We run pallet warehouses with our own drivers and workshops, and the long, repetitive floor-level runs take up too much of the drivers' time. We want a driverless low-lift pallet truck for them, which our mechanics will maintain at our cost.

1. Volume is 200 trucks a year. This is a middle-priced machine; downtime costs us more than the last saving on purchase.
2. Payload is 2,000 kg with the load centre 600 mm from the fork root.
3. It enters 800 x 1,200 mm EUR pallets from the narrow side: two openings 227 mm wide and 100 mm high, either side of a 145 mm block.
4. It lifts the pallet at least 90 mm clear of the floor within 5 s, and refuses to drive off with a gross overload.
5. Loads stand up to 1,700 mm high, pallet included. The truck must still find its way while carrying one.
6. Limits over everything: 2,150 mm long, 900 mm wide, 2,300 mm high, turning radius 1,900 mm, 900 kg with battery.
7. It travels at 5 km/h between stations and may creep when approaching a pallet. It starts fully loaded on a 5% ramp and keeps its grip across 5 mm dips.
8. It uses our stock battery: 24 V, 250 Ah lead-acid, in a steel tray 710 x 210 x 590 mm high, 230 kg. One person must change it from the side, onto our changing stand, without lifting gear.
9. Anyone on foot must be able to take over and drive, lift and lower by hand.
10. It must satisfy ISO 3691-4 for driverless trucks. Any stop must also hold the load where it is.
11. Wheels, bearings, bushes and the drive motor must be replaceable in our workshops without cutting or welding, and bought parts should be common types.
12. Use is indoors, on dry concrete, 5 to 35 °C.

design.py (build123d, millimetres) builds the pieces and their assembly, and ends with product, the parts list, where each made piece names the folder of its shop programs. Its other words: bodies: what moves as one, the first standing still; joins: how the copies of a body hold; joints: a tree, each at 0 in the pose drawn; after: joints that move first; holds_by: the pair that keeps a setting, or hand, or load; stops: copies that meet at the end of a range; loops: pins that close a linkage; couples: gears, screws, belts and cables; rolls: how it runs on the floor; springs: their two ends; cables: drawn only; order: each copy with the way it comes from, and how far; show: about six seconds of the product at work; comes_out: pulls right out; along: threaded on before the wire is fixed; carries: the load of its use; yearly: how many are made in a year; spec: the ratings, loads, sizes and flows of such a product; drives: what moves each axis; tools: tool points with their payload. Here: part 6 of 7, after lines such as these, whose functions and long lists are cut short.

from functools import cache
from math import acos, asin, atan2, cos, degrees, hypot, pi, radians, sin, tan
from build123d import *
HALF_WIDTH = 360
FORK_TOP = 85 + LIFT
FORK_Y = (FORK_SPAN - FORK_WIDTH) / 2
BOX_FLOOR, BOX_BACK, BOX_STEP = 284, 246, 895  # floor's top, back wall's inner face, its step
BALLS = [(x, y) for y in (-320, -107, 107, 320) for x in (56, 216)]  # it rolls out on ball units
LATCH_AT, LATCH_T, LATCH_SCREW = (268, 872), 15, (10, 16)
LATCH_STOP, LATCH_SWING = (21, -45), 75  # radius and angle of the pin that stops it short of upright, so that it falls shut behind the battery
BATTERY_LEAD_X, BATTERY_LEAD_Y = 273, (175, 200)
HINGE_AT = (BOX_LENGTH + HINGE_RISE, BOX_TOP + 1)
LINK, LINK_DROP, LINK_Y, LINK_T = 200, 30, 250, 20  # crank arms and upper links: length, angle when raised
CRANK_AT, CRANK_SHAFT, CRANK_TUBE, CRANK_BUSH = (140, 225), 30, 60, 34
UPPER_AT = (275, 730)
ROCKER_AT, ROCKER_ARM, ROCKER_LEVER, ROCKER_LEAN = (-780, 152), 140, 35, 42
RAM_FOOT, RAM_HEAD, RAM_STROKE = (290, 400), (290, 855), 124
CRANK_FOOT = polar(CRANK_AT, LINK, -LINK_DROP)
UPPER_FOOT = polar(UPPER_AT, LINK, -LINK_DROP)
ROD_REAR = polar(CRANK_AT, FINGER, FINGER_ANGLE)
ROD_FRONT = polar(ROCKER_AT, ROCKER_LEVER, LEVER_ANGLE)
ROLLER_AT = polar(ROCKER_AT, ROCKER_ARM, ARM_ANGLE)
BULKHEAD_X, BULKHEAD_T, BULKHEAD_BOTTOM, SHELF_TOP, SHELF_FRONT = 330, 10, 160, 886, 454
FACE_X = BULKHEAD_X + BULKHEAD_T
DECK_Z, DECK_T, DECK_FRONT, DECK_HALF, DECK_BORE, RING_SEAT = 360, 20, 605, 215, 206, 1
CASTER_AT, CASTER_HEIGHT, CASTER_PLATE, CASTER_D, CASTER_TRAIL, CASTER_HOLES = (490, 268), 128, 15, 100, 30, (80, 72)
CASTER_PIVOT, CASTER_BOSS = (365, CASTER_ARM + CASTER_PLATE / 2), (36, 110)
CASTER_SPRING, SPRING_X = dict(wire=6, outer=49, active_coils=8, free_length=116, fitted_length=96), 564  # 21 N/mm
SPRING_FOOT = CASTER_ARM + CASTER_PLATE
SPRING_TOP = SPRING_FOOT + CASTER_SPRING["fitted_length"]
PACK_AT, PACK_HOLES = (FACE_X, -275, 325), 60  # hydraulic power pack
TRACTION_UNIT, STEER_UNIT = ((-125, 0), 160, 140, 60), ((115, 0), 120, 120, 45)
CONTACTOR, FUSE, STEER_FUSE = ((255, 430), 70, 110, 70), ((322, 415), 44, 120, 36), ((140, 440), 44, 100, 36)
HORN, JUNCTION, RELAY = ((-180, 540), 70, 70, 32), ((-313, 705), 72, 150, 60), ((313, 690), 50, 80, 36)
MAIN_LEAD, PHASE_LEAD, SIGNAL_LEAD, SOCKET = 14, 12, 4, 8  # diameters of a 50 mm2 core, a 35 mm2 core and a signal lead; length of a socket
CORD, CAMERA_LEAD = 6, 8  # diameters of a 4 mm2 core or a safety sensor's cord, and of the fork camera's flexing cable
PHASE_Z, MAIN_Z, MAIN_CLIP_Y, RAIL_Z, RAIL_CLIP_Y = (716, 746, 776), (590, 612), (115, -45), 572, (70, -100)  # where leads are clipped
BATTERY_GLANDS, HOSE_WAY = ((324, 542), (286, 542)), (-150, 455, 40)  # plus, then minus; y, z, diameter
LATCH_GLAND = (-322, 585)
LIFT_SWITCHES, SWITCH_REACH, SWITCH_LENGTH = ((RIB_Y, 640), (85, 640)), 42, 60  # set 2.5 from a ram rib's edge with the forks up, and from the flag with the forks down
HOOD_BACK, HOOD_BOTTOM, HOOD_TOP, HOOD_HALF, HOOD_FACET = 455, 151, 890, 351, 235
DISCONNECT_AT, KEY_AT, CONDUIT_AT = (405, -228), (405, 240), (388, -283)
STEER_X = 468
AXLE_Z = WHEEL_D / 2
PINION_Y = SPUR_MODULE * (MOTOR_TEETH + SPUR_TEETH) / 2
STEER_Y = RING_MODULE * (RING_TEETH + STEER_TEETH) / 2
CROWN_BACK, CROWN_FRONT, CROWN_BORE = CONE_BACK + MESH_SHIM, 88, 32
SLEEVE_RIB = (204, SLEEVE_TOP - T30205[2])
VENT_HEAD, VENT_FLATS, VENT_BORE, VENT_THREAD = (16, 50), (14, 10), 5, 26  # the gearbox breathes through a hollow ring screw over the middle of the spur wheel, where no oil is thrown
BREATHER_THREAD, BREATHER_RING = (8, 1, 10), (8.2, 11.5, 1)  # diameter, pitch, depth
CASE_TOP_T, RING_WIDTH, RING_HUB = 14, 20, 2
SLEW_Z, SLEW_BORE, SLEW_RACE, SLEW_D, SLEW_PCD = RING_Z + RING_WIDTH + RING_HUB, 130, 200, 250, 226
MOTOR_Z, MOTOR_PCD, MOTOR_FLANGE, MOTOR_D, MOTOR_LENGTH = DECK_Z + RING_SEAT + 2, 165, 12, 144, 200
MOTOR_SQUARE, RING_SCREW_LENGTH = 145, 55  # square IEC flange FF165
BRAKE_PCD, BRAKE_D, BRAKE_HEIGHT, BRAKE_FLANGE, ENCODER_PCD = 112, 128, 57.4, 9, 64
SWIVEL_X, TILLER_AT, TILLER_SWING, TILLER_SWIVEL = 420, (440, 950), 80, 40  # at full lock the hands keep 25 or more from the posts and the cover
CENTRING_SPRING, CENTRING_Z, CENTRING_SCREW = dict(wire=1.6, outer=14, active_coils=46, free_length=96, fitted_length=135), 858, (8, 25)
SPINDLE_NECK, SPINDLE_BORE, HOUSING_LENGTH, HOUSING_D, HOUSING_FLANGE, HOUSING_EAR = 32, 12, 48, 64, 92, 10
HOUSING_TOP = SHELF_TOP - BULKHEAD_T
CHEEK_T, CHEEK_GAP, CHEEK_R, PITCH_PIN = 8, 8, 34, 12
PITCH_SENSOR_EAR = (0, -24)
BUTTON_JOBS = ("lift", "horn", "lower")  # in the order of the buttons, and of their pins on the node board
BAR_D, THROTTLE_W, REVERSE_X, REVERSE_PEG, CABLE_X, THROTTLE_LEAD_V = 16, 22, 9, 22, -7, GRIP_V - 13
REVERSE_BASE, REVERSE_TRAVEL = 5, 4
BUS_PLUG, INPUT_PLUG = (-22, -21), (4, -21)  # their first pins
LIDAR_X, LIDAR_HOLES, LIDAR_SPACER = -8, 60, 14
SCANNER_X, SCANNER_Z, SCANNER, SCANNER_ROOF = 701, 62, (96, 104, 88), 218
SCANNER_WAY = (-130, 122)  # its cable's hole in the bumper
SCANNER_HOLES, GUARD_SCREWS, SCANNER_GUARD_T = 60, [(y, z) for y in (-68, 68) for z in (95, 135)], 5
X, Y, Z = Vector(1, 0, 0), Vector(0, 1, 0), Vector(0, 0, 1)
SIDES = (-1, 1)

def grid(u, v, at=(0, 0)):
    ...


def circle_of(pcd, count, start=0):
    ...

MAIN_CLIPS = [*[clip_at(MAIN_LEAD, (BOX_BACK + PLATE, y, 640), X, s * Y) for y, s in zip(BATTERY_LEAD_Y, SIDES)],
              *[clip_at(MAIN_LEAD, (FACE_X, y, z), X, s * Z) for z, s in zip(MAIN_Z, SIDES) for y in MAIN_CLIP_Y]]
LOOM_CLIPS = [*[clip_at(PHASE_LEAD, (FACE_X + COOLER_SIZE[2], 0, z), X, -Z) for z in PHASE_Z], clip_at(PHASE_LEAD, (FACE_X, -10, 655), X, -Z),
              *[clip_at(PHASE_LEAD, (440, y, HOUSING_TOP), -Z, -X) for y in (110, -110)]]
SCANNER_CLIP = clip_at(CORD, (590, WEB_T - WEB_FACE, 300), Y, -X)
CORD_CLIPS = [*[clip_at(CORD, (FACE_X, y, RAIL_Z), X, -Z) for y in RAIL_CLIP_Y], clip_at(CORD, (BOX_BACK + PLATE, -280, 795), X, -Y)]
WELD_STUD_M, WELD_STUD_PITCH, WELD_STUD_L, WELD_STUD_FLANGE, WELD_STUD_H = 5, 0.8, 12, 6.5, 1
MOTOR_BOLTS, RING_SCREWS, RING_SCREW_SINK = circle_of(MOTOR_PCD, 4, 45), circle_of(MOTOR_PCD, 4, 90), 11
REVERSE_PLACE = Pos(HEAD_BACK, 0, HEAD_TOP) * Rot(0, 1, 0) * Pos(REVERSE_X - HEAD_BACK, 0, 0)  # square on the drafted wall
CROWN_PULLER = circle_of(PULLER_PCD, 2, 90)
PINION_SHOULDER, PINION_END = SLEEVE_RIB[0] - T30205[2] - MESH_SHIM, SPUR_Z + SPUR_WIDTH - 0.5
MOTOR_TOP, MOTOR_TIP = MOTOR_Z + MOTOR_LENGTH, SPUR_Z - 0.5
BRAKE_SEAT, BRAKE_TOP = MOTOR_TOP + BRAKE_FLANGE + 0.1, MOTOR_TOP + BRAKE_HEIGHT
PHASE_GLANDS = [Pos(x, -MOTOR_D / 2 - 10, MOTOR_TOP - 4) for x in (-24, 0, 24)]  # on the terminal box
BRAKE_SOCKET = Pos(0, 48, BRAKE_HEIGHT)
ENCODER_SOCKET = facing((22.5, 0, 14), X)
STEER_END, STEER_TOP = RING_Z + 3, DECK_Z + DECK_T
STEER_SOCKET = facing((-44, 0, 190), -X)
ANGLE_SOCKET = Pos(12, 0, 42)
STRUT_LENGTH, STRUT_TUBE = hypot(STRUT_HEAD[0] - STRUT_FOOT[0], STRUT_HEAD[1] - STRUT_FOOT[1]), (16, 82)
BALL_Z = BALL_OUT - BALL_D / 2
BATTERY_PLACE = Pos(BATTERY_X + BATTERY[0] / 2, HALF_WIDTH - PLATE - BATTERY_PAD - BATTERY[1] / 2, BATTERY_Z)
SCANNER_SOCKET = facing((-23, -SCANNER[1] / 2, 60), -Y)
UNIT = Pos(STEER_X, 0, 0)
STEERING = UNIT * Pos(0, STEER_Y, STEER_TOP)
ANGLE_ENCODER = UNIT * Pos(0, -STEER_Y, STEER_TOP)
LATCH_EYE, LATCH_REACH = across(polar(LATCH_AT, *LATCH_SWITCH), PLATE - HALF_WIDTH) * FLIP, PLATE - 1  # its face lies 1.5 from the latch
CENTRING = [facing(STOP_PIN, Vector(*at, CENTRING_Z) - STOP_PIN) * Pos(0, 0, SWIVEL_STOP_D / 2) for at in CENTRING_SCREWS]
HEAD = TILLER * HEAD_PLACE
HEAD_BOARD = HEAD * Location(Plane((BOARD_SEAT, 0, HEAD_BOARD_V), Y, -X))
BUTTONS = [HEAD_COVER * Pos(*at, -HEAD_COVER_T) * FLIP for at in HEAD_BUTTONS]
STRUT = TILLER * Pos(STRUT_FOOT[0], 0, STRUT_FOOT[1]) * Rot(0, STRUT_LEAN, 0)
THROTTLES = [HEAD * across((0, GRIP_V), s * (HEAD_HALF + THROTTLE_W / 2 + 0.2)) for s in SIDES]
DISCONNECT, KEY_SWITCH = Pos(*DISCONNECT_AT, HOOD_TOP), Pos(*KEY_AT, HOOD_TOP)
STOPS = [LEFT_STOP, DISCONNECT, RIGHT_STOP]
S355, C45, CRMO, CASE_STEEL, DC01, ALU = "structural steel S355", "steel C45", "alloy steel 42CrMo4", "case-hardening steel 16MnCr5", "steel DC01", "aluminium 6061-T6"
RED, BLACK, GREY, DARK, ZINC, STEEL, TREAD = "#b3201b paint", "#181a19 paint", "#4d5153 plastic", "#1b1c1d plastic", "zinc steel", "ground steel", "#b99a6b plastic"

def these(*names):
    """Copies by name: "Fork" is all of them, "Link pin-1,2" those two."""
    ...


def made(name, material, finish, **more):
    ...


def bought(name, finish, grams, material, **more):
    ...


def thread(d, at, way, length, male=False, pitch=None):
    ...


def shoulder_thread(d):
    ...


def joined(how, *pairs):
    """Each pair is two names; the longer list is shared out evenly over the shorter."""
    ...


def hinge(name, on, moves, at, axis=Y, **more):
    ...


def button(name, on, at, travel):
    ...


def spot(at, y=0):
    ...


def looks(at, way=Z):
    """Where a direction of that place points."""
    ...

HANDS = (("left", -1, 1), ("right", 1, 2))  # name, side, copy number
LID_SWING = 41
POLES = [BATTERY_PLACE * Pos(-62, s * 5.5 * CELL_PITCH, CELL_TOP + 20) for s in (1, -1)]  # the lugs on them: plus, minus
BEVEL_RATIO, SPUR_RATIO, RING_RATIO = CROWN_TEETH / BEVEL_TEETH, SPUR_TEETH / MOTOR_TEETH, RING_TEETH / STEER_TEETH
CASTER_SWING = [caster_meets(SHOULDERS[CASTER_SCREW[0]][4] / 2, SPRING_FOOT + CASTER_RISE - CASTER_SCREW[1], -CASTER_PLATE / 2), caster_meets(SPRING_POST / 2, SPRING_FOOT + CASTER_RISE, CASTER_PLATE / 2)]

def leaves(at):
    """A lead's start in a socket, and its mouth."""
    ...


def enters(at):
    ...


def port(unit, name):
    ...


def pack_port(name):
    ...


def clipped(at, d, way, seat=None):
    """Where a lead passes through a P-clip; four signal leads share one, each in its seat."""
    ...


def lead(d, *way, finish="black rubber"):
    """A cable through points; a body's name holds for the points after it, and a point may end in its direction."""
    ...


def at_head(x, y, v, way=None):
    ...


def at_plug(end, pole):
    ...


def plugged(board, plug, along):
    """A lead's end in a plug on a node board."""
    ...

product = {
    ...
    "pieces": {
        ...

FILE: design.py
        "Roller core": bought("load roller 85 x 86, polyurethane on a steel core, seats for two 6204, 1000 kg", STEEL, 1090, "steel"),
        "Roller tyre": bought("load roller 85 x 86, polyurethane on a steel core, seats for two 6204, 1000 kg", TREAD, 280, "polyurethane"),
        "Roller bearing outer ring": {"bought": "BEARING 6204"},
        "Roller bearing inner ring": {"bought": "BEARING 6204"},
        "Roller spacer": made("Roller spacer", S355, ZINC),
        "Roller shim": bought("shim ring DIN 988 20 x 28 x 1.5", STEEL, 3.5, "steel"),
        "Crank shim": bought("shim ring DIN 988 30 x 42 x 1.8", STEEL, 9.6, "steel"),
        "Lift shim": bought("shim ring DIN 988 25 x 35 x 1.3", STEEL, 4.8, "steel"),
        "Pin shim": bought("shim ring DIN 988 20 x 28 x 1.3", STEEL, 3.1, "steel"),
        "Ram barrel": bought("hydraulic cylinder 55/30 x 124, single-acting, eye ends for 25 mm pins, 180 bar", BLACK, 3200, "steel"),
        "Ram rod": bought("hydraulic cylinder 55/30 x 124, single-acting, eye ends for 25 mm pins, 180 bar", "chrome", 2250, "steel"),
        "Power pack": bought("hydraulic power pack: DC motor 24 V 1.2 kW with starter relay, gear pump 1.4 cm3, 1 l tank, check, relief 120 bar and solenoid lowering valves, pressure-compensated lowering throttle 8 l/min", "dark grey paint", 11000, "steel", threads=[thread(10, (0, s * PACK_HOLES / 2, 0), X, 20) for s in SIDES]),
        "Pack bolt": {"bought": "ISO4017 M10x25"},
        "Caster plate": made("Caster plate", S355, BLACK),
        "Caster boss": made("Caster boss", S355, BLACK),
        "Caster bush": bought("wrapped composite bush 20 x 23 x 20", "tin-plated steel", 15, "mild steel strip with sintered bronze and PTFE lining"),
        "Caster pin": made("Caster pin", CRMO, ZINC),
        "Caster circlip": bought("shaft circlip DIN 471 20 x 1.2, groove 19 x 1.3", "blackened spring steel", 1.3, "spring steel", flexible=True),
        "Caster spring": made("Caster spring", "spring steel", BLACK),
        "Caster stop screw": bought("shoulder screw 12 x 45, M10, ISO 7379, 12.9", STEEL, 62.3, "alloy steel 42CrMo4", threads=[shoulder_thread(12)]),
        "Caster shim": made("Caster shim", DC01, ZINC),
        "Caster mount": bought("swivel castor, top plate 102 x 94, 100 x 42 polyurethane, 300 kg", ZINC, 700, "steel"),
        "Caster fork": bought("swivel castor, top plate 102 x 94, 100 x 42 polyurethane, 300 kg", ZINC, 650, "steel"),
        "Caster wheel": bought("swivel castor, top plate 102 x 94, 100 x 42 polyurethane, 300 kg", TREAD, 1000, "polyurethane"),
        "Caster bolt": {"bought": "ISO4017 M8x25"},
        "Gear case": made("Gear case", "ductile iron", "dark grey paint"),
        "Case cover": made("Case cover", S355, "dark grey paint"),
        "Case top": made("Case top", S355, ZINC, threads=[thread(10, (*RING_SCREWS[0], CASE_TOP_T), -Z, CASE_TOP_T)]),
        "Case cover screw": {"bought": "ISO7380 M6x16"},
        "Cover seal": {"bought": "ORING 140x3", "material": "rubber NBR"},
        "Oil plug": bought("screw plug DIN908 M12x1.5, steel, hexagon socket 6", ZINC, 13.4, "mild steel S235", threads=[thread(12, (0, 0, -2.25), -Z, 9.75, True, 1.5)]),
        "Plug ring": bought("copper sealing ring DIN 7603 A 12 x 15.5", "copper", 1, "copper"),
        "Top seal": bought("O-ring 155 x 2, NBR 70", "black rubber", 1.9, "rubber NBR"),
        "Vent screw": made("Vent screw", CRMO, ZINC, threads=[thread(10, (0, 0, -RING_SCREW_LENGTH), Z, VENT_THREAD, True), thread(BREATHER_THREAD[0], (0, 0, VENT_HEAD[1]), -Z, BREATHER_THREAD[2], False, BREATHER_THREAD[1])]),
        "Breather ring": bought("copper sealing ring DIN 7603 A 8 x 11.5", "copper", 0.5, "copper"),
        "Breather": bought("gearbox breather plug M8 x 1", "brass", 14, "brass", threads=[thread(BREATHER_THREAD[0], (0, 0, 0), -Z, 8, True, BREATHER_THREAD[1])]),
        "Case top screw": {"bought": "ISO10642 M8x30"},
        "Case dowel": {"bought": "ISO2338 8x40"},
        "Ring gear": made("Ring gear", C45, STEEL),
        "Slewing outer ring": bought("sealed crossed roller slewing bearing 130 x 250 x 30, static 135 kN", STEEL, 3400, "bearing steel", threads=[thread(10, (*at, DECK_Z + RING_SEAT - SLEW_Z), -Z, 26) for at in circle_of(SLEW_PCD, 6)]),
        "Slewing inner ring": bought("sealed crossed roller slewing bearing 130 x 250 x 30, static 135 kN", STEEL, 4200, "bearing steel"),
        "Slewing screw": {"bought": "ISO4762 M10x40"},
        "Motor stator": bought("AC induction traction motor, 24 V 1.5 kW, 4.8 N m at 3000 rpm, square flange FF165", "aluminium", 12500, "aluminium", threads=[thread(6, (*at, MOTOR_TOP), -Z, 14) for at in circle_of(BRAKE_PCD, 3)]),
        "Motor rotor": bought("AC induction traction motor, 24 V 1.5 kW, 4.8 N m at 3000 rpm, square flange FF165", STEEL, 6500, "steel", threads=[thread(5, (0, 0, MOTOR_TIP), Z, 14)]),
        "Nose seal": {"bought": "ORING 56x2.5", "material": "rubber NBR"},
        "Ring screw": {"bought": "ISO4762 M10x55"},
        "Motor screw": {"bought": "ISO4762 M10x75"},
        "Brake magnet": bought("spring-applied motor brake 16 N m, 24 V, keyed hub 20, with friction flange, plug socket and encoder threads", "blackened steel", 3200, "steel", threads=[thread(4, (*at, BRAKE_HEIGHT), -Z, 10) for at in circle_of(ENCODER_PCD, 2, 90)]),
        "Brake disc": bought("spring-applied motor brake 16 N m, 24 V, keyed hub 20, with friction flange, plug socket and encoder threads", STEEL, 255, "steel"),
        "Brake key": bought("parallel key DIN 6885 A 6 x 6 x 18", STEEL, 4.7, "steel C45"),
        "Brake circlip": bought("shaft circlip DIN 471 20 x 1.2, groove 19 x 1.3", "blackened spring steel", 1.3, "spring steel", flexible=True),
        "Brake screw": {"bought": "ISO4762 M6x70"},
        "Motor encoder": bought("two-channel safety encoder, hollow shaft 10, 1024 lines, 24 V", DARK, 110, "aluminium"),
        "Encoder screw": {"bought": "ISO4762 M4x10"},
        "Motor pinion": made("Motor pinion", CASE_STEEL, STEEL),
        "Motor key": bought("parallel key DIN 6885 A 5 x 5 x 16", STEEL, 2.9, "steel C45"),
        "Pinion washer": made("Pinion washer", S355, ZINC),
        "Pinion screw": {"bought": "ISO4762 M5x12"},
        "Spur wheel": made("Spur wheel", CASE_STEEL, STEEL),
        "Spur key": bought("parallel key DIN 6885 A 6 x 6 x 18", STEEL, 4.7, "steel C45"),
        "Spur washer": made("Spur washer", S355, ZINC),

        "Spur bolt": {"bought": "ISO4017 M8x20"},
        "Pinion spacer": made("Pinion spacer", S355, STEEL),
        "Hub spacer": made("Hub spacer", S355, STEEL),
        "Bevel pinion": bought("bevel pinion shaft, module 3, 8 teeth, case-hardened, lapped with its crown wheel", STEEL, 380, "case-hardening steel 16MnCr5", threads=[thread(8, (0, 0, PINION_END), -Z, 20)]),
        "Crown wheel": bought("bevel crown wheel, module 3, 45 teeth, case-hardened, bore 32 with keyway, two M8 puller threads", STEEL, 1680, "case-hardening steel 16MnCr5",
                              threads=[thread(8, (*at, CROWN_BACK - PINION_Y), Z, 14) for at in CROWN_PULLER]),
        "Pinion shim": bought("shim ring DIN 988 25 x 35 x 0.5", STEEL, 1.8, "steel"),
        "Crown shim": bought("shim ring DIN 988 32 x 45 x 0.5", STEEL, 3.1, "steel"),
        "Pinion sleeve": made("Pinion sleeve", C45, STEEL),
        "Sleeve screw": {"bought": "ISO10642 M6x16"},
        "Pinion bearing cup": bought("taper roller bearing 30205, 25 x 52 x 16.25", STEEL, 50, "bearing steel 100Cr6"),
        "Pinion bearing cone": bought("taper roller bearing 30205, 25 x 52 x 16.25", STEEL, 104, "bearing steel 100Cr6"),
        "Hub bearing cup": bought("taper roller bearing 30207, 35 x 72 x 18.25", STEEL, 106, "bearing steel 100Cr6"),
        "Hub bearing cone": bought("taper roller bearing 30207, 35 x 72 x 18.25", STEEL, 214, "bearing steel 100Cr6"),
        "Wheel shaft": made("Wheel shaft", CRMO, STEEL),
        "Crown key": bought("parallel key DIN 6885 A 10 x 8 x 32", STEEL, 18.7, "steel C45"),
        "Crown washer": made("Crown washer", S355, ZINC),
        "Crown bolt": {"bought": "ISO4017 M10x25"},
        "Hub seal": bought("rotary shaft seal 50 x 72 x 8, type A, nbr", "black rubber", 37, "rubber"),
        "Wheel centre": bought("drive wheel 230 x 75, polyurethane on a cast-iron centre, 5 holes on 80, 1200 kg", BLACK, 4700, "cast iron"),
        "Drive tyre": bought("drive wheel 230 x 75, polyurethane on a cast-iron centre, 5 holes on 80, 1200 kg", TREAD, 1340, "polyurethane"),
        "Wheel bolt": {"bought": "ISO4017 M10x25"},
        "Steering motor": bought("servo motor 24 V 300 W, 0.95 N m at 3000 rpm, with 50:1 planetary gearbox and multiturn absolute encoder", BLACK, 4300, "aluminium"),
        "Steering output": bought("servo motor 24 V 300 W, 0.95 N m at 3000 rpm, with 50:1 planetary gearbox and multiturn absolute encoder", STEEL, 300, "steel"),
        "Steering pinion": made("Steering pinion", CRMO, STEEL),
        "Pinion spring pin": bought("slotted spring pin ISO 8752 6 x 30, heavy duty", "oiled spring steel", 4, "spring steel"),
        "Steering screw": {"bought": "ISO7380 M8x25"},
        "Steering encoder": bought("two-channel safety encoder, absolute multiturn, PL d, 58 mm, shaft 12, 24 V", "aluminium", 420, "aluminium"),
        "Encoder shaft": bought("two-channel safety encoder, absolute multiturn, PL d, 58 mm, shaft 12, 24 V", STEEL, 74, "steel"),
        "Encoder pinion": made("Encoder pinion", C45, STEEL),
        "Encoder spring pin": bought("slotted spring pin ISO 8752 4 x 22, heavy duty", "oiled spring steel", 1.3, "spring steel"),
        "Steering encoder screw": {"bought": "ISO4762 M6x16"},
        "Proximity switch": bought("inductive proximity switch M12 x 1, range 4 mm, 24 V, with lock nut", "nickel", 30, "brass", threads=[thread(12, (0, 0, 0), -Z, SWITCH_REACH, True, 1)]),
        "Controller plate": made("Controller plate", ALU, "aluminium"),
        "Plate screw": {"bought": "ISO4762 M6x16"},
        "Traction controller": bought("AC traction controller 24 V 200 A with pump, valve, brake and contactor outputs, CAN", DARK, 1700, "aluminium"),
        "Steering driver": bought("steering servo driver 24 V 40 A, CAN", DARK, 700, "aluminium"),
        "Controller screw": {"bought": "ISO4762 M5x10"},
        "Contactor": bought("main contactor 24 V 350 A", DARK, 900, "PA6"),
        "Main fuse": bought("fuse holder with 300 A strip fuse, 15 A control fuse and 2 A key fuse", DARK, 220, "PA6"),
        "Steering fuse": bought("fuse holder with 50 A strip fuse", DARK, 140, "PA6"),
        "Horn": bought("horn 24 V 1 A", DARK, 180, "PA6"),
        "Junction box": bought("sensor and actuator junction box, passive, with keyed sockets, 24 V", DARK, 380, "PA6"),
        "Control relay": bought("relay module 24 V 40 A, 1 NO, coil 0.1 A with two diode inputs and a suppressor", DARK, 110, "PA6"),
        "Switchgear screw": {"bought": "ISO7380 M6x12"},
        "Main clip": bought("cable clamp DIN 3016 14 x 12, steel with rubber liner, for M5", ZINC, 7.8, "steel"),
        "Loom clip": bought("cable clamp DIN 3016 12 x 12, steel with rubber liner, for M5", ZINC, 7, "steel"),
        "Scanner clip": bought("cable clamp DIN 3016 6 x 12, steel with rubber liner, for M5", ZINC, 4.6, "steel"),
        "Cord clip": bought("cable clamp DIN 3016 6 x 12, steel with rubber liner, for M5", ZINC, 4.6, "steel"),
        "Clip screw": {"bought": "ISO7380 M5x8"},
        "Cable clip": bought("cable clamp DIN 3016 8 x 12, steel with rubber liner, for M5", "blackened steel", 5.4, "steel"),
        "Cable clip screw": {"bought": "ISO7380 M5x8", "finish": "blackened steel"},
        "Clip stud": bought("weld stud M5 x 12, ISO 13918 PT, steel 4.8, copper plated", "copper plated steel", 1.62, "mild steel S235", threads=[thread(WELD_STUD_M, (0, 0, 2), Z, WELD_STUD_L - 2, True)]),
        "Clip nut": {"bought": "ISO7040 M5"},
        "Drive cover": made("Drive cover", "ABS", GREY),
        "Top cowl": made("Top cowl", "ABS", GREY),
        "Top panel": made("Top panel", "ABS", GREY),
        "Cover screw": {"bought": "ISO7380 M5x12"},
        "Cowl screw": {"bought": "ISO7380 M5x14"},
        "Stop button body": bought("emergency stop button 22 mm, 40 mm head, twist release, 2 NC", DARK, 14, "pa6", threads=[thread(22, (0, 0, -0.5), -Z, 12.5, True)]),
        "Stop button head": bought("emergency stop button 22 mm, 40 mm head, twist release, 2 NC", "red plastic", 14, "pa6"),
        "Stop button nut": bought("emergency stop button 22 mm, 40 mm head, twist release, 2 NC", "grey plastic", 4, "pa6", threads=[thread(22, (0, 0, -2), -Z, 6)]),
        "Stop button contacts": bought("emergency stop button 22 mm, 40 mm head, twist release, 2 NC", "grey plastic", 28, "pa6"),
        "Key switch head": bought("panel key switch 22 mm, 3 positions, maintained, 2 NO, 24 V 3 A", DARK, 12, "pa6", threads=[thread(22, (0, 0, -2), -Z, 14, True)]),
        "Key switch lock": bought("panel key switch 22 mm, 3 positions, maintained, 2 NO, 24 V 3 A", "chrome", 24, "zinc alloy"),
        "Key switch nut": bought("panel key switch 22 mm, 3 positions, maintained, 2 NO, 24 V 3 A", "grey plastic", 2.5, "pa6", threads=[thread(22, (0, 0, -2), -Z, 5)]),
        "Key switch contacts": bought("panel key switch 22 mm, 3 positions, maintained, 2 NO, 24 V 3 A", "grey plastic", 31, "pa6"),
        "Scanner guard": made("Scanner guard", S355, BLACK),
        "Guard bolt": {"bought": "ISO4017 M6x12"},
        "Scanner body": bought("safety laser scanner, 270 degrees, PL d, 24 V 8 W", "#e3c01c paint", 950, "aluminium", threads=[thread(6, (0, s * SCANNER_HOLES / 2, 0), Z, 12) for s in SIDES]),
        "Scanner optics": bought("safety laser scanner, 270 degrees, PL d, 24 V 8 W", DARK, 250, "PC"),
        "Scanner screw": {"bought": "ISO7380 M6x14"},
        "Swivel housing": made("Swivel housing", ALU, "aluminium"),
        "Housing screw": {"bought": "ISO4762 M6x16"},
        "Swivel bearing outer ring": {"bought": "BEARING 6005"},
        "Swivel bearing inner ring": {"bought": "BEARING 6005"},
        "Swivel spacer": made("Swivel spacer", S355, ZINC),
        "Tiller spindle": made("Tiller spindle", S355, BLACK),
        "Tiller turret": made("Tiller turret", S355, BLACK),
        "Tiller cheek": made("Tiller cheek", S355, BLACK),
        "Spindle circlip": bought("shaft circlip DIN 471 25 x 1.2, groove 23.9 x 1.3", "blackened spring steel", 1.9, "spring steel", flexible=True),
        "Swivel stop": made("Swivel stop", C45, ZINC),
        "Centring screw": bought("shoulder screw 8 x 25, M6, ISO 7379, 12.9", STEEL, 17, "alloy steel 42CrMo4", threads=[shoulder_thread(8)]),
        "Centring spring": made("Centring spring", "stainless steel 304", "stainless steel"),
        "Tiller sensor": bought("hollow-shaft angle sensor, bore 25, two channels, 24 V", DARK, 70, "PA6"),
        "Sensor screw": {"bought": "ISO4762 M4x10"},
        "Cheek bush": bought("wrapped composite bush 12 x 14 x 8", "tin-plated steel", 3, "mild steel strip with sintered bronze and PTFE lining"),
        "Tiller arm": made("Tiller arm", "aluminium A356", RED),
        "Tiller head": made("Tiller head", "ABS", DARK),
        "Handle bar": made("Handle bar", ALU, "aluminium"),
        "Grip": bought("rubber handle grip 30 x 90, open ends, for a 16 mm bar", "black rubber", 52, "rubber"),
        "Head cover": made("Head cover", "ABS", DARK),
        "Pitch pin": {"bought": "ISO2338 12x80"},
        "Pitch stop": {"bought": "ISO2338 10x32"},
        "Strut foot pin": {"bought": "ISO2338 6x24"},
        "Strut head pin": {"bought": "ISO2338 6x60"},
        "Pitch sensor": bought("through-shaft angle sensor, bore 12, two channels, 24 V", DARK, 12, "aluminium", threads=[thread(4, (*PITCH_SENSOR_EAR, 0), -Z, CHEEK_GAP - 1)]),
        "Pitch sensor screw": {"bought": "ISO10642 M4x14"},
        "Gas spring tube": bought("gas spring with eyes 6/15, stroke 40, length 146, 400 N", BLACK, 42, "mild steel S235"),
        "Gas spring rod": bought("gas spring with eyes 6/15, stroke 40, length 146, 400 N", "chrome", 20, "steel C35"),
        "Grip screw": {"bought": "ISO10642 M6x40"},
        "Head cover screw": {"bought": "TAPPING 2.9x13"},
        "Head tab screw": {"bought": "ISO7380 M4x10"},
        "Reverse switch": bought("emergency-reverse pad switch for tiller heads, sprung, travel 4, 1 NO + 1 NC, M12 bush", DARK, 32, "PA6", threads=[thread(12, (0, 0, 0), -Z, 12, True, 0.75)]),
        "Reverse pad": bought("emergency-reverse pad switch for tiller heads, sprung, travel 4, 1 NO + 1 NC, M12 bush", "red plastic", 38, "PA6"),
        "Reverse pad nut": bought("lock nut M12 x 0.75", "nickel", 1.1, "nickel brass", threads=[thread(12, (0, 0, -2), -Z, 3, False, 0.75)]),
        "Throttle hub": bought("thumb throttle with clamp for a 16 mm bar, with Hall sensor and return spring", DARK, 14, "PA6"),
        "Throttle wheel": bought("thumb throttle with clamp for a 16 mm bar, with Hall sensor and return spring", "dark grey plastic", 24, "PA6"),
        "Button body": bought("panel push button 12 mm, momentary, raised, 2 A", "stainless steel", 5, "stainless steel 304", threads=[thread(12, (0, 0, 0), -Z, 12, True, 0.75)]),
        "Button cap": bought("panel push button 12 mm, momentary, raised, 2 A", "stainless steel", 0.8, "stainless steel 304"),
        "Button nut": bought("panel push button 12 mm, momentary, raised, 2 A", "nickel", 1.1, "nickel brass", threads=[thread(12, (0, 0, -2), -Z, 3, False, 0.75)]),
        "Node board": made("Node board", "FR4", "#1f6b3a plastic"),
        "Head board screw": {"bought": "TAPPING 2.9x9.5"},
        "Left post": made("Left post", S355, BLACK),
        "Right post": made("Right post", S355, BLACK),
        "Crossbar": made("Crossbar", S355, BLACK),
        "Beacon": bought("flashing LED beacon 24 V 2 W, amber, M10 x 1 stud", "#e08a12 plastic", 55, "PC", threads=[thread(10, (0, 0, 0), -Z, 8, True, 1)]),
        "Box arm": made("Box arm", S355, BLACK),
        "Post bolt": {"bought": "ISO4017 M12x40"},
        "Post shim": made("Post shim", DC01, ZINC),
        "Post pin": bought("slotted spring pin ISO 8752 8 x 40, heavy duty", "oiled spring steel", 8.9, "spring steel"),
        "Top plate": made("Top plate", ALU, "aluminium"),
        "Top plate screw": {"bought": "ISO7380 M8x25"},
        "Lidar base": bought("navigation lidar, 360 degrees, 24 V 10 W, Ethernet", "#8d918f paint", 520, "aluminium", threads=[thread(5, (*at, 0), Z, 12) for at in grid(LIDAR_HOLES, LIDAR_HOLES)]),
        "Lidar optics": bought("navigation lidar, 360 degrees, 24 V 10 W, Ethernet", "#6f7472 plastic", 280, "PC"),
        "Lidar spacer": bought("aluminium spacer 5.3 x 10 x 14", "aluminium", 2, "aluminium"),
        "Lidar screw": {"bought": "ISO4762 M5x30"},
        "Camera bracket": made("Camera bracket", DC01, "#8d918f paint"),
        "Bracket screw": {"bought": "ISO7380 M6x10"},
        "Camera screw": {"bought": "ISO4762 M5x10"},
        "Computer box": made("Computer box", DC01, "#262a29 paint"),
        "Box front": made("Box front", DC01, "#3c4240 paint"),
        "Backplate": made("Backplate", ALU, "aluminium"),
        "Box bolt": {"bought": "ISO4762 M8x20"},
        "Clinch nut": {"bought": "CLINCH M4"},
        "Box front screw": {"bought": "ISO7380 M4x8"},
        "Computer": bought("fanless industrial computer, 24 V 45 W, CAN and Ethernet", "aluminium", 2400, "aluminium"),
        "Safety controller": bought("dual-channel safety controller PL d, 24 V 6 W, with encoder inputs, speed monitoring and relay outputs", "#e3c01c plastic", 450, "aluminium"),
        "Converter": bought("isolated DC/DC converter 24 V to 24 V, 150 W, fused", "aluminium", 480, "aluminium"),
        "Network switch": bought("Ethernet switch with wireless client, 24 V 8 W", DARK, 380, "aluminium"),
        "Inertial sensor": bought("inertial sensor, CAN, 24 V 1 W", "#c8641e paint", 60, "aluminium"),
        "Unit screw": {"bought": "ISO4762 M4x8"},
        "Board spacer": bought("aluminium spacer 3.2 x 6 x 6", "aluminium", 0.5, "aluminium"),
        "Board screw": {"bought": "ISO4762 M3x12"},
        "Touchscreen": bought("7 inch panel touchscreen with snap clamps, 24 V 8 W", DARK, 520, "ABS"),
        "Screen glass": bought("7 inch panel touchscreen with snap clamps, 24 V 8 W", "#c4ccd0 plastic", 40, "glass"),
        "Main gland": bought("cable gland M32", DARK, 34, "PA6", threads=[thread(32, (0, 0, 0), -Z, 8, True, 1.5)]),
        "Main gland nut": bought("gland lock nut M32", DARK, 7, "PA6", threads=[thread(32, (0, 0, 0), Z, 5, False, 1.5)]),
        "Camera gland": bought("cable gland M16", DARK, 9, "PA6", threads=[thread(16, (0, 0, 0), -Z, 8, True, 1.5)]),
        "Camera gland nut": bought("gland lock nut M16", DARK, 2, "PA6", threads=[thread(16, (0, 0, 0), Z, 5, False, 1.5)]),
        "Mast gland": bought("cable gland M16", DARK, 9, "PA6", threads=[thread(16, (0, 0, 0), -Z, 8, True, 1.5)]),
        "Mast gland nut": bought("gland lock nut M16", DARK, 2, "PA6", threads=[thread(16, (0, 0, 0), Z, 5, False, 1.5)]),
        "Lead grommet": bought("rubber grommet, hole 18, bore 12.5, for 6 mm plate", "black rubber", 2, "rubber"),
        "Conduit grommet": bought("rubber grommet, hole 28, bore 16, for 6 mm plate", "black rubber", 5.5, "rubber"),
        "Battery grommet": bought("rubber grommet, hole 20, bore 14.5, for 6 mm plate", "black rubber", 2.3, "rubber"),
        "Battery gland": bought("cable gland M25", DARK, 20, "PA6", threads=[thread(25, (0, 0, 0), -Z, 8, True, 1.5)]),
        "Latch gland": bought("cable gland M16", DARK, 9, "PA6", threads=[thread(16, (0, 0, 0), -Z, 8, True, 1.5)]),
        "Hose grommet": bought("rubber grommet, hole 40, bore 32, for 10 mm plate", "black rubber", 9, "rubber"),
        "Aerial": bought("wireless aerial, SMA bulkhead", "light grey plastic", 20, "ABS", threads=[thread(6.3, (0, 0, 0), -Z, 8, True, 0.7)]),
        "Aerial nut": bought("SMA lock nut", "brass", 0.6, "brass", threads=[thread(6.3, (0, 0, 0), Z, 2, False, 0.7)]),
    },
    "bodies": {
        "frame": these("Bulkhead"),
        "load": these("Battery box", "Back wall", "Battery floor", "Keel", "Fork", "Fork tip", "Ram rib", "Link lug", "Fork stiffener", "Fork screw", "Heel plate", "Battery guide", "Lift flag",
            "Latch nut", "Ball unit cup", "Battery pad", "Battery plug", "Plug screw", "Latch screw", "Latch stop", "Hinge leaf", "Hinge screw", "Fork camera bracket", "Fork bracket screw", "Camera-2",
            "Fork camera screw", "Crank shaft", "Crank circlip", "Crank shim", "Ram pin", "Ram circlip", "Lift shim-4", "Ram spacer", "Link pin-3,4", "Link circlip-3,4", "Pin shim-3,4", "Pin keeper-4,7,8", "Rocker pin", "Tip spring pin",
            "Battery grommet", "Conduit grommet", "Main clip-1,2", "Cord clip-3", "Clip screw-1,2,16", "Latch switch", "Cable clip-6,7,8,9,10", "Cable clip screw-6", "Clip stud", "Clip nut"),
        "battery": these("Battery tray", "Battery cells", "Battery handle"),
        "latch": these("Battery latch"),
        **{f"ball {k + 1}": these(f"Ball unit ball-{k + 1}") for k in range(len(BALLS))},
        "lid": these("Battery lid", "Lid lip", "Lid leaf", "Lid screw", "Lid washer", "Lid nut"),
        "crank": these("Crank tube", "Crank arm", "Crank finger", "Crank bush", "Arm bush", "Rod pin", "Rod circlip", "Pin shim-5,6", "Pin keeper-9,10"),
        "left link": these("Upper link-1", "Link bush-1,2"),
        "right link": these("Upper link-2", "Link bush-3,4"),
        "left rocker": these("Lever pin-1", "Lever spring pin-1", "Rocker-1", "Rocker bush-1,2", "Roller axle-1", "Axle circlip-1,2", "Roller bearing inner ring-1,2", "Roller spacer-1",
            "Roller shim-1,2"),
        "right rocker": these("Lever pin-2", "Lever spring pin-2", "Rocker-2", "Rocker bush-3,4", "Roller axle-2", "Axle circlip-3,4", "Roller bearing inner ring-3,4", "Roller spacer-2",
            "Roller shim-3,4"),
        "left rod": these("Push rod-1", "Rod eye-1,2", "Eye bush-1,2", "Rod nut-1"),
        "right rod": these("Push rod-2", "Rod eye-3,4", "Eye bush-3,4", "Rod nut-2"),
        "left roller": these("Roller core-1", "Roller tyre-1", "Roller bearing outer ring-1,2"),
        "right roller": these("Roller core-2", "Roller tyre-2", "Roller bearing outer ring-3,4"),
        "ram": these("Ram barrel"),
        "ram rod": these("Ram rod"),
        "left caster arm": these("Caster plate-1", "Caster boss-1", "Caster bush-1,2", "Caster shim-1,2,3,4", "Caster mount-1", "Caster bolt-1,2,3,4"),
        "right caster arm": these("Caster plate-2", "Caster boss-2", "Caster bush-3,4", "Caster shim-5,6,7,8", "Caster mount-2", "Caster bolt-5,6,7,8"),
        "left caster": these("Caster fork-1"),
        "right caster": these("Caster fork-2"),
        "left caster wheel": these("Caster wheel-1"),
        "right caster wheel": these("Caster wheel-2"),
        "steer": these("Gear case", "Case cover", "Case top", "Case cover screw", "Cover seal", "Oil plug", "Plug ring", "Case top screw", "Case dowel", "Ring gear", "Slewing inner ring",
            "Motor stator", "Ring screw", "Motor screw", "Brake magnet", "Brake screw", "Motor encoder", "Encoder screw", "Pinion sleeve", "Sleeve screw", "Pinion bearing cup",
            "Hub bearing cup", "Hub seal", "Top seal", "Vent screw", "Breather ring", "Breather", "Nose seal"),
        "rotor": these("Motor rotor", "Brake disc", "Brake key", "Brake circlip", "Motor pinion", "Motor key", "Pinion washer", "Pinion screw"),
        "layshaft": these("Spur wheel", "Spur key", "Spur washer", "Spur bolt", "Pinion spacer", "Pinion shim", "Bevel pinion", "Pinion bearing cone"),
        "wheel": these("Hub spacer", "Crown shim", "Crown wheel", "Hub bearing cone", "Wheel shaft", "Crown key", "Crown washer", "Crown bolt", "Wheel centre", "Drive tyre", "Wheel bolt"),
        "steering pinion": these("Steering output", "Steering pinion", "Pinion spring pin"),
        "encoder pinion": these("Encoder shaft", "Encoder pinion", "Encoder spring pin"),
        "left stop": these("Stop button head-1"),
        "deck stop": these("Stop button head-2"),
        "right stop": these("Stop button head-3"),
        "key": these("Key switch lock"),
        "tiller base": these("Swivel bearing inner ring", "Swivel spacer", "Tiller spindle", "Tiller turret", "Tiller cheek", "Spindle circlip", "Swivel stop", "Cheek bush", "Strut foot pin",
            "Pitch sensor", "Pitch sensor screw"),
        "tiller": these("Tiller arm", "Tiller head", "Handle bar", "Grip", "Head cover", "Pitch pin", "Pitch stop", "Strut head pin", "Grip screw", "Head cover screw", "Head tab screw",
            "Reverse switch", "Reverse pad nut", "Throttle hub", "Button body", "Button nut", "Node board-2", "Head board screw"),
        "strut tube": these("Gas spring tube"),
        "strut rod": these("Gas spring rod"),
        "left throttle": these("Throttle wheel-1"),
        "right throttle": these("Throttle wheel-2"),
        "lift button": these("Button cap-1"),
        "horn button": these("Button cap-2"),
        "lower button": these("Button cap-3"),
        "reverse pad": these("Reverse pad"),
    },
    "joins": [
        # MIG fillet welds
        *joined("weld", ("Deck", "Bulkhead"), ("Frame web", "Bulkhead"), ("Frame web", "Deck"), ("Crank lug", "Bulkhead"), ("Link bracket", "Bulkhead"), ("Ram foot", "Bulkhead"), ("Post seat", "Bulkhead"),
                ("Bulkhead rib", "Bulkhead"), ("Bulkhead rib", "Deck"), ("Steering stop", "Deck"), ("Gap guard", "Bulkhead"), ("Gap guard", "Post seat"), ("Cover stay", "Bulkhead"),
                ("Caster lug", "Bulkhead"), ("Spring seat", "Frame web"), ("Spring post", "Spring seat"), ("Bumper", "Frame web"), *[(f"{side.title()} side plate", other) for side, _, k in HANDS for other in ("Bulkhead", "Bumper", f"Post seat-{k}")]),
        *joined("weld", ("Battery floor", "Battery box"), ("Back wall", "Battery box"), ("Back wall", "Battery floor"), ("Back wall", "Keel"), ("Keel", "Battery floor"), ("Keel", "Battery box"), ("Fork", "Battery box"), ("Fork", "Keel"),
                ("Fork tip", "Fork"), ("Fork stiffener", "Fork"), ("Fork stiffener", "Fork tip"), ("Heel plate", "Battery floor"), ("Heel plate", "Keel"), ("Heel plate", "Fork"), ("Battery guide", "Battery box"),
                ("Ram rib", "Back wall"), ("Link lug", "Back wall"), ("Lift flag", "Back wall"), ("Latch nut", "Battery box"), ("Clip stud", "Battery box"), ("Crank arm", "Crank tube"), ("Crank finger", "Crank tube"), ("Caster plate", "Caster boss")),
        *joined("weld", *zip(these("Pin keeper"), these("Crank lug-2,3", "Ram foot-1", "Ram rib-1", "Link bracket-1,4", "Link lug-2,3", "Crank finger-2,3", "Frame web"))),
        *joined("weld", ("Left post", "Right post"), *[(f"{side.title()} post", other) for side, _, k in HANDS for other in ("Crossbar", f"Box arm-{k}")], ("Tiller turret", "Tiller spindle"), ("Tiller cheek", "Tiller turret")),
        *joined("weld", ("Battery handle", "Battery tray")),  # as the battery is sold
        *joined("press", ("Crank bush", "Crank tube"), ("Arm bush", "Crank arm"), ("Link bush", "Upper link"), ("Eye bush", "Rod eye"), ("Rocker bush", "Rocker"), ("Cheek bush", "Tiller cheek"),
                ("Lever spring pin", "Rocker"), ("Tip spring pin", "Fork tip"), ("Pinion spring pin", "Steering pinion"), ("Encoder spring pin", "Encoder pinion"), ("Roller bearing outer ring", "Roller core"), ("Swivel bearing outer ring", "Swivel housing"),
                ("Hub bearing cup", "Gear case"), ("Hub bearing cone", "Wheel shaft"), ("Hub seal", "Gear case"), ("Pinion bearing cup", "Pinion sleeve"), ("Pinion bearing cone", "Bevel pinion"), ("Case dowel", "Gear case"),
                ("Swivel stop", "Tiller turret"), ("Pitch pin", "Tiller arm"), ("Pitch stop", "Tiller arm"), ("Strut head pin", "Tiller arm"), ("Strut foot pin", "Tiller cheek"),
                ("Clinch nut", "Computer box"), ("Grip", "Handle bar"), ("Crown wheel", "Wheel shaft"), ("Spur wheel", "Bevel pinion"), ("Caster bush", "Caster boss"), ("Latch stop", "Battery box"), ("Post pin", "Post seat")),
        *joined("press", ("Key switch contacts", "Key switch head")),  # the contact block clips on
        *joined("clamp", ("Throttle hub", "Handle bar")),
        *joined("snap", ("Touchscreen", "Box front"), ("Battery grommet", "Back wall"), ("Lead grommet", "Bumper"), ("Conduit grommet", "Battery box"), ("Hose grommet", "Bulkhead")),
        *joined("snap", ("Lift circlip", "Lift pin"), ("Ram circlip", "Ram pin"), ("Link circlip", "Link pin"), ("Rod circlip", "Rod pin"), ("Axle circlip", "Roller axle"), ("Crank circlip", "Crank shaft"), ("Spindle circlip", "Tiller spindle"),
                ("Caster circlip", "Caster pin"), ("Brake circlip", "Motor rotor")),
        *joined("glue", ("Screen glass", "Touchscreen"), ("Lid lip", "Battery lid"), ("Ball unit cup", "Battery floor"), ("Battery pad", "Battery box")),
    ],
    "joints": [
        hinge("ram swing", "frame", "ram", spot(RAM_FOOT)),
        {"name": "lift", "type": "slide", "on": "ram", "moves": "ram rod", "at": spot(RAM_HEAD), "axis": list(Z), "range": [-RAM_STROKE, 0]},
        hinge("crank", "frame", "crank", spot(CRANK_FOOT)),
        hinge("load frame", "crank", "load", spot(CRANK_AT)),
        *[joint for side, s, _ in HANDS for joint in (
            hinge(f"{side} link", "frame", f"{side} link", spot(UPPER_FOOT, s * LINK_Y)),
            hinge(f"{side} rod", "crank", f"{side} rod", spot(ROD_REAR, s * FORK_Y)),
            hinge(f"{side} rocker", "load", f"{side} rocker", spot(ROCKER_AT, s * FORK_Y)),
            hinge(f"{side} roller", f"{side} rocker", f"{side} roller", spot(ROLLER_AT, s * FORK_Y)),
            hinge(f"{side} caster arm", "frame", f"{side} caster arm", spot(CASTER_PIVOT, s * CASTER_AT[1]), -Y, range=CASTER_SWING),  # it droops where the floor falls away
            hinge(f"{side} caster", f"{side} caster arm", f"{side} caster", (CASTER_AT[0], s * CASTER_AT[1], CASTER_HEIGHT - 20), Z),
            hinge(f"{side} caster wheel", f"{side} caster", f"{side} caster wheel", (CASTER_AT[0] - CASTER_TRAIL, s * CASTER_AT[1], CASTER_D / 2)))],
        hinge("steering", "frame", "steer", (STEER_X, 0, SLEW_Z + 15), Z, range=[-90, 90]),
        hinge("steering pinion", "frame", "steering pinion", (STEER_X, STEER_Y, STEER_TOP), Z),
        hinge("encoder pinion", "frame", "encoder pinion", ANGLE_ENCODER.position, Z),
        hinge("traction", "steer", "wheel", (STEER_X, 0, AXLE_Z)),
        hinge("layshaft", "steer", "layshaft", (STEER_X, PINION_Y, sum(SLEEVE_RIB) / 2), Z),
        hinge("rotor", "steer", "rotor", (STEER_X, 0, MOTOR_Z), Z),
        hinge("tiller swivel", "frame", "tiller base", (SWIVEL_X, 0, HOUSING_TOP - HOUSING_LENGTH / 2), Z, range=[-TILLER_SWIVEL, TILLER_SWIVEL]),
        hinge("tiller", "tiller base", "tiller", spot(TILLER_AT), range=[0, TILLER_SWING], holds_by="hand"),  # let go, the gas spring raises it
        hinge("strut swing", "tiller base", "strut rod", STRUT.position),
        {"name": "strut", "type": "slide", "on": "strut rod", "moves": "strut tube", "at": list((STRUT * Pos(0, 0, STRUT_LENGTH / 2)).position), "axis": list(looks(STRUT))},
        hinge("key", "frame", "key", KEY_SWITCH.position, Z, range=[-45, 45]),
        *[button(f"{place} stop", "frame", at, 5) for place, at in zip(("left", "deck", "right"), STOPS)],
        button("reverse pad", "tiller", HEAD * REVERSE_PLACE, REVERSE_TRAVEL),
        *[button(f"{job} button", "tiller", at, 1.5) for job, at in zip(BUTTON_JOBS, BUTTONS)],
        *[hinge(f"{side} throttle", "tiller", f"{side} throttle", THROTTLES[k - 1].position, range=[-30, 30]) for side, _, k in HANDS],
        hinge("lid", "load", "lid", spot(HINGE_AT), range=[0, LID_SWING], holds_by=["Lid leaf-1", "Hinge leaf-1"]),
        hinge("latch", "load", "latch", spot(LATCH_AT, -HALF_WIDTH - LATCH_SCREW[1] / 2), range=[0, LATCH_SWING], holds_by="hand"),  # let go, it rides on the tray's side and drops when the battery is home
        {"name": "battery", "type": "slide", "on": "load", "moves": "battery", "at": list(BATTERY_PLACE.position), "axis": list(-Y), "range": [0, 2 * HALF_WIDTH], "comes_out": True, "after": {"latch": LATCH_SWING},
         "holds_by": ["Battery latch-1", "Battery tray-1"]},
        *[hinge(f"ball {k + 1}", "load", f"ball {k + 1}", (*at, BOX_FLOOR + BALL_Z), X) for k, at in enumerate(BALLS)],
    ],
    "loops": [
        {"between": ["ram rod", "load"], "at": spot(RAM_HEAD), "axis": list(Y)},
        *[{"between": [f"{side} link", "load"], "at": spot(UPPER_AT, s * LINK_Y), "axis": list(Y)} for side, s, _ in HANDS],
        *[{"between": [f"{side} rod", f"{side} rocker"], "at": spot(ROD_FRONT, s * FORK_Y), "axis": list(Y)} for side, s, _ in HANDS],
        {"between": ["strut tube", "tiller"], "at": list((STRUT * Pos(0, 0, STRUT_LENGTH)).position), "axis": list(Y)},
    ],
    "stops": [
        *[{"joint": "lift", "at": at, "between": ["Ram rod-1", "Ram barrel-1"]} for at in (-RAM_STROKE, 0)],
        *[{"joint": "tiller", "at": at, "between": ["Pitch stop-1", "Tiller cheek-1"]} for at in (0, TILLER_SWING)],
        *[{"joint": "tiller swivel", "at": s * TILLER_SWIVEL, "between": ["Swivel stop-1", "Bulkhead-1"]} for s in SIDES],
        {"joint": "lid", "at": 0, "between": ["Battery lid-1", "Battery box-1"]}, {"joint": "lid", "at": LID_SWING, "between": ["Battery lid-1", "Left post-1"]},
        *[{"joint": "latch", "at": at, "between": ["Battery latch-1", "Latch stop-1"]} for at in (0, LATCH_SWING)],
        {"joint": "battery", "at": 0, "between": ["Battery tray-1", "Battery pad-1"]},
        *[{"joint": f"{side} caster arm", "at": at, "between": [f"Caster plate-{k}", f"{stop}-{k}"]} for side, _, k in HANDS for at, stop in zip(CASTER_SWING, ("Caster stop screw", "Spring post"))],
    ],
    "springs": [
        *[{"copy": f"Caster spring-{k}", "from": [f"{side} caster arm", [SPRING_X, s * CASTER_AT[1], SPRING_FOOT]], "to": ["frame", [SPRING_X, s * CASTER_AT[1], SPRING_TOP]]} for side, s, k in HANDS],
        *[{"copy": f"Centring spring-{k + 1}", "from": ["tiller base", list(at.position)], "to": ["frame", list((at * Pos(0, 0, CENTRING_SPRING["fitted_length"])).position)]} for k, at in enumerate(CENTRING)],
    ],
    "couples": [
        {"follows": "layshaft", "drive": "traction", "ratio": BEVEL_RATIO, "between": ["Bevel pinion-1", "Crown wheel-1"]},
        {"follows": "rotor", "drive": "layshaft", "ratio": -SPUR_RATIO, "between": ["Motor pinion-1", "Spur wheel-1"]},
        {"follows": "steering pinion", "drive": "steering", "ratio": -RING_RATIO, "between": ["Steering pinion-1", "Ring gear-1"]},
        {"follows": "encoder pinion", "drive": "steering", "ratio": -RING_RATIO, "between": ["Encoder pinion-1", "Ring gear-1"]},
    ],
    "drives": [
        # 4.8 N m (13 peak) through 84:20 and 45:8, 23.6:1, at 92%: it starts with 2 t on a slope of 5%. 5.5 km/h at the motor's 3000 rpm; the controller weakens the field for 5.9 at 3230
        {"joint": "traction", "by": ["Motor stator-1", "Motor rotor-1"], "rated": 104, "peak": 282, "speed": 820, "brake": True},
        # 0.95 N m at 3000 rpm through 50:1 and 86:17 at 80%; the gearbox limits the peak
        {"joint": "steering", "by": ["Steering motor-1", "Steering output-1"], "rated": 190, "peak": 300, "speed": 70},
        # 55 mm bore at 110 bar, which lifts 2 t with the pins' friction; the relief opens at 120. Its brake is the power pack's check valve
        {"joint": "lift", "by": ["Ram barrel-1", "Ram rod-1"], "rated": 26000, "peak": 28500, "speed": 31, "brake": True},
    ],
    "tools": [{"on": "Fork-1", "at": [-600, 0, FORK_TOP], "payload_kg": 2000}],
    "carries": [{"on": ["Fork-1", "Fork-2"], "newtons": 19620}],
    "rolls": {"along": list(X), "driven_by": "traction",
              "wheels": [["traction", "Drive tyre-1"], *[wheel for side, _, k in HANDS for wheel in ([f"{side} roller", f"Roller tyre-{k}"], [f"{side} caster wheel", f"Caster wheel-{k}"])]]},
    # Supply rails, all from the 24 V 250 Ah battery through its 350 A plug:
    #   power, 300 A fuse and 350 A contactor, 50 mm2: traction controller (200 A peak; 160 A while the pump runs) and, from its studs, the pump relay (100 A); three 35 mm2 phases to the motor
    #   steering, 50 A fuse after the contactor, 10 mm2: steering driver (40 A peak); its return and CAN share one lead to the traction controller. The plug's peak is 300 A
    #   key, 2 A fuse: the key switch, off in the middle; each of its two contacts pulls the control relay through a diode (0.1 A), and is read by the safety controller, which wants one on and one off
    #   control, 15 A fuse and 40 A control relay, 4 mm2 to the junction box, 2.5 mm2 from there: controller logic, contactor coil 0.8 A, brake 1.3 A, lowering valve 0.8 A, horn 1 A, converter 5 A
    #   automation, isolated converter 24 V 6 A: computer, touchscreen, switch, lidar, cameras, scanner, inertial sensor, beacon, safety controller
    #   5 V 0.1 A for the throttles and 3.3 V for the logic, made on each node board from 9 to 36 V
    # Traction motor, pump relay, horn and both lift switches: traction controller. Driven by hand, it brakes with the tiller upright or right down.
    #   A pallet much over 2 t stalls the lift at the relief valve; the forks-up switch then stays open, and the truck sounds its horn and won't drive off.
    # Steering motor with its absolute encoder, and tiller sensor: steering driver. Tiller buttons, throttles and both contacts of the reverse pad: node board in the head, by CAN.
    # Safety controller, through the junction box and the main conduit: three stop buttons, scanner, motor encoder, steering encoder, pitch sensor, latch switch and key (by hand, off, driverless).
    #   It stops the truck if the battery's latch isn't shut, or if the steering encoder and the steering driver's angle differ by 2 degrees.
    #   It switches the scanner's fields by speed and steering angle, trips over 0.3 m/s forks first, mutes the scanner with the key at "by hand" and the tiller down, and flashes the beacon.
    #   Its relays lie in series with the contactor's coil, the brake and the lowering valve, whose leads all end at the junction box, so every stop drops the brake and holds the forks.
    #   The junction box brings the traction controller's three outputs to those relays, and hands the control rail, encoder, key and pitch on to it.
    # Lidar and both cameras: network switch. Touchscreen, inertial sensor and the box's node board, which reads the safety controller's state: computer.
    # A signal lead is drawn as one cord with all its cores, and the leads inside the box without their supply pair
    "cables": [
        # battery, fuse, contactor and controller; the pole leads lie low enough to pass the window, and each battery lead hangs in a loop between the two frames
        lead(MAIN_LEAD, "load", (*POLES[0].position, X - 2 * Y + Z / 2), (120, 230, 904), (137, -100, 902, -Y), (205, -195, 938, X + Z / 2), at_plug(-1, 1), finish="red rubber"),
        lead(MAIN_LEAD, "load", (*POLES[1].position, 2 * X + (Y + Z) / 2), (175, -288, 910), (258, -220, 922), at_plug(-1, -1)),
        lead(MAIN_LEAD, "load", at_plug(1, -1), (277, 128, 945, Y), (BATTERY_LEAD_X, BATTERY_LEAD_Y[0], BOX_STEP, -Z), clipped(MAIN_CLIPS[0], MAIN_LEAD, -Z),
             "frame", (272, 250, 400, Y), (282, BATTERY_GLANDS[0][0], 490, Z), (BULKHEAD_X, *BATTERY_GLANDS[0], X), (374, *BATTERY_GLANDS[0], X), (426, 323, 494, -Z), enters(port(FUSE, "in")), finish="red rubber"),
        lead(MAIN_LEAD, "load", at_plug(1, 1), (277, 140, 962, Y), (BATTERY_LEAD_X, BATTERY_LEAD_Y[1], BOX_STEP, -Z), clipped(MAIN_CLIPS[1], MAIN_LEAD, -Z),
             "frame", (272, 243, 432, Y), (282, BATTERY_GLANDS[1][0], 490, Z), (BULKHEAD_X, *BATTERY_GLANDS[1], X), (360, *BATTERY_GLANDS[1], X), (402, 240, 550), (372, 180, 588),
             *[clipped(at, MAIN_LEAD, -Y) for at in MAIN_CLIPS[4:]], enters(port(TRACTION_UNIT, "B-"))),
        lead(MAIN_LEAD, leaves(port(FUSE, "out")), (425, 322, 390, X), (470, 280, 398, -Y), (425, 238, 408, -X), enters(port(CONTACTOR, "in")), finish="red rubber"),
        lead(MAIN_LEAD, leaves(port(CONTACTOR, "out")), (370, 170, 515, Z), *[clipped(at, MAIN_LEAD, -Y) for at in MAIN_CLIPS[2:4]], enters(port(TRACTION_UNIT, "B+")), finish="red rubber"),
        # traction motor: its phases loop over the steering axis
        *[lead(PHASE_LEAD, leaves(port(TRACTION_UNIT, phase)), clipped(clip, PHASE_LEAD, Y), (398, 46, z, X),
               (gland.position.X, 0, z - 2, -Y), "steer", (gland.position.X, gland.position.Y, z - 90, -Z), enters(gland), finish="orange rubber")
          for phase, z, clip, gland in zip("UVW", PHASE_Z, LOOM_CLIPS, [UNIT * at for at in PHASE_GLANDS])],
        lead(SIGNAL_LEAD, "steer", leaves(UNIT * Pos(0, 0, MOTOR_TOP) * BRAKE_SOCKET), (490, 30, 662), (490, -5, 678, -Y - X), (455, 5, 680, Y - X), "frame", (410, 55, 678), (360, 30, 668), clipped(LOOM_CLIPS[3], PHASE_LEAD, -Y, 3),
             (350, -100, 662, -Y), (352, -185, 662, -Y), (362, -214, 692, Z), (366, -214, 730, Z), (369, -238, 752, -Y), enters(port(JUNCTION, "brake"))),
        lead(SIGNAL_LEAD, "steer", leaves(UNIT * Pos(0, 0, BRAKE_TOP) * ENCODER_SOCKET), (518, 0, 660, Z), (468, 8, 690, Y - X), "frame", (408, 60, 686), (352, 30, 664), clipped(LOOM_CLIPS[3], PHASE_LEAD, -Y, 2),
             (345, -100, 662, -Y), (347, -185, 662, -Y), (356, -214, 692, Z), (356, -214, 730, Z), (356, -238, 752, -Y), enters(port(JUNCTION, "encoder"))),
        # steering
        lead(7, leaves(port(CONTACTOR, "steering")), enters(port(STEER_FUSE, "in")), finish="red rubber"),
        lead(7, leaves(port(STEER_FUSE, "out")), (410, 128, 495, Z), (400, 112, 620, Z), enters(port(STEER_UNIT, "supply")), finish="red rubber"),
        lead(8, leaves(port(STEER_UNIT, "motor")), (380, STEER_Y, 620, -Z), enters(STEERING * STEER_SOCKET), finish="orange rubber"),
        lead(8, leaves(port(STEER_UNIT, "return")), enters(port(TRACTION_UNIT, "steering"))),
        lead(CORD, leaves(ANGLE_ENCODER * ANGLE_SOCKET), (490, -200, 525), (486, -282, 600), enters(port(JUNCTION, "steering"))),

        # lift
        lead(MAIN_LEAD, leaves(port(TRACTION_UNIT, "P+")), (490, -190, 725), (535, -215, 600), (552, -258, 524, -Z), enters(pack_port("P+")), finish="red rubber"),
        lead(MAIN_LEAD, leaves(port(TRACTION_UNIT, "P-")), (468, -190, 675, -Z), (452, -215, 598), enters(pack_port("P-"))),
        lead(SIGNAL_LEAD, leaves(port(TRACTION_UNIT, "pump")), (505, -190, 745), (552, -210, 600), (572, -252, 505, -Z), (520, -275, 452, -X), enters(pack_port("relay"))),
        lead(SIGNAL_LEAD, leaves(port(JUNCTION, "valve")), (470, -332, 600), (540, -308, 365, -Z), enters(pack_port("valve"))),
        lead(13, (470, -251, 325, X), (528, -243, 375, Z), (475, -190, 445), (380, -155, 455, -X), (334, -148, 455, -X), "ram", (290, -90, 452, Y), (290, -42, 450, Y)),  # hose, G3/8
        *[lead(SIGNAL_LEAD, (FACE_X + 18, *at, X), (376 + 8 * k, at[0] - 18, 642 + 4 * k), (358 + 10 * k, 8 + 10 * k, 650), clipped(LOOM_CLIPS[3], PHASE_LEAD, -Y, 1 - k), (360, -66 - 12 * k, 660), enters(port(TRACTION_UNIT, name)))
          for k, (at, name) in enumerate(zip(LIFT_SWITCHES, ("up", "down")))],
        # control and safety circuits
        lead(CORD, leaves(port(FUSE, "control")), (410, 342, 448, Z), (400, 341, 560, Z), (362, 327, 625), enters(port(RELAY, "in")), finish="red rubber"),
        lead(CORD, leaves(port(RELAY, "out")), (358, 298, 605), (348, 260, RAIL_Z, -Y), (344, 165, RAIL_Z, -Y),
             *[stop for y, at in zip(MAIN_CLIP_Y, CORD_CLIPS) for stop in ((349, y, RAIL_Z, -Y), clipped(at, CORD, -Y))], (354, -180, RAIL_Z, -Y), (358, -255, RAIL_Z, -Y), (364, -291, 605), enters(port(JUNCTION, "supply")), finish="red rubber"),  # with the coil's return
        lead(SIGNAL_LEAD, leaves(port(FUSE, "key")), (404, 303, 440, Z), (405, 302, 640, Z), (392, 262, 780), (KEY_AT[0] - 10, KEY_AT[1], HOOD_TOP - 45, Z), finish="red rubber"),
        lead(SIGNAL_LEAD, (KEY_AT[0] + 10, KEY_AT[1] + 10, HOOD_TOP - 45, -Z), (398, 284, 785), enters(port(RELAY, "coil"))),
        lead(CORD, "load", (*(LATCH_EYE * Pos(0, 0, SWITCH_LENGTH - LATCH_REACH)).position, Y), (259, -279, 830, -Z), clipped(CORD_CLIPS[2], CORD, -Z), (258, -285, 700, -Z), "frame", (262, -285, 540, -Z), (280, -307, 512, X - Y * 1.2),
             (298, -328, 545, Z), (BULKHEAD_X, *LATCH_GLAND, X), (358, *LATCH_GLAND, X), (385, -326, 614, Z), enters(port(JUNCTION, "latch"))),
        lead(SIGNAL_LEAD, (KEY_AT[0] + 10, KEY_AT[1], HOOD_TOP - 45, -Z), (435, 205, 826), clipped(LOOM_CLIPS[4], PHASE_LEAD, -Y, 2), (480, 0, 868, -Y), clipped(LOOM_CLIPS[5], PHASE_LEAD, -Y, 2), (462, -200, 840), (445, -285, 765), enters(port(JUNCTION, "key"))),
        lead(SIGNAL_LEAD, leaves(port(CONTACTOR, "coil")), (490, 290, 560), (495, 270, 720), (460, 180, 845), clipped(LOOM_CLIPS[4], PHASE_LEAD, -Y, 3), (480, 0, 862, -Y), clipped(LOOM_CLIPS[5], PHASE_LEAD, -Y, 3),
             (466, -200, 830), (452, -315, 745), enters(port(JUNCTION, "coil"))),
        lead(SIGNAL_LEAD, leaves(port(STEER_UNIT, "angle")), (455, 90, 815), (476, 0, 850, -Y), clipped(LOOM_CLIPS[5], PHASE_LEAD, -Y, 0), (452, -200, 832), (440, -280, 745), enters(port(JUNCTION, "angle"))),
        lead(SIGNAL_LEAD, (DISCONNECT_AT[0] + 5, DISCONNECT_AT[1], HOOD_TOP - 47, -Z), (425, -262, 800), (432, -322, 768), enters(port(JUNCTION, "stop"))),
        lead(6, leaves(Pos(SCANNER_X, 0, SCANNER_Z) * SCANNER_SOCKET), (674, -105, 122), (636, *SCANNER_WAY, -X), (596, -158, 165, Z), clipped(SCANNER_CLIP, 6, Z), (614, -170, 372, Z), (590, -250, 470), (500, -300, 660), enters(port(JUNCTION, "scanner"))),
        lead(8, leaves(port(TRACTION_UNIT, "junction")), enters(port(JUNCTION, "controller"))),
        lead(SIGNAL_LEAD, leaves(port(HORN, "in")), (394, -180, 590, Z), enters(port(TRACTION_UNIT, "horn"))),
        # tiller: its lead slides in the spindle, out of a loop below, as it wraps the pitch sensor
        lead(5, leaves(port(TRACTION_UNIT, "tiller")), (444, -73, 798, X), (468, -49, 796, Y), (434, -17, 786), (SWIVEL_X, 0, 805, Z), "tiller base", (SWIVEL_X, 0, 890, Z), (421, 0, 938, Z),
             "tiller", (421, 0, 964, Z), (426, 0, 1000, Z), (429, 0, 1080, Z), at_head(CABLE_X, 0, 10, Z), at_head(CABLE_X, 0, 48, Z), at_head(-8, -16, 100), plugged(HEAD_BOARD, BUS_PLUG, 4)),
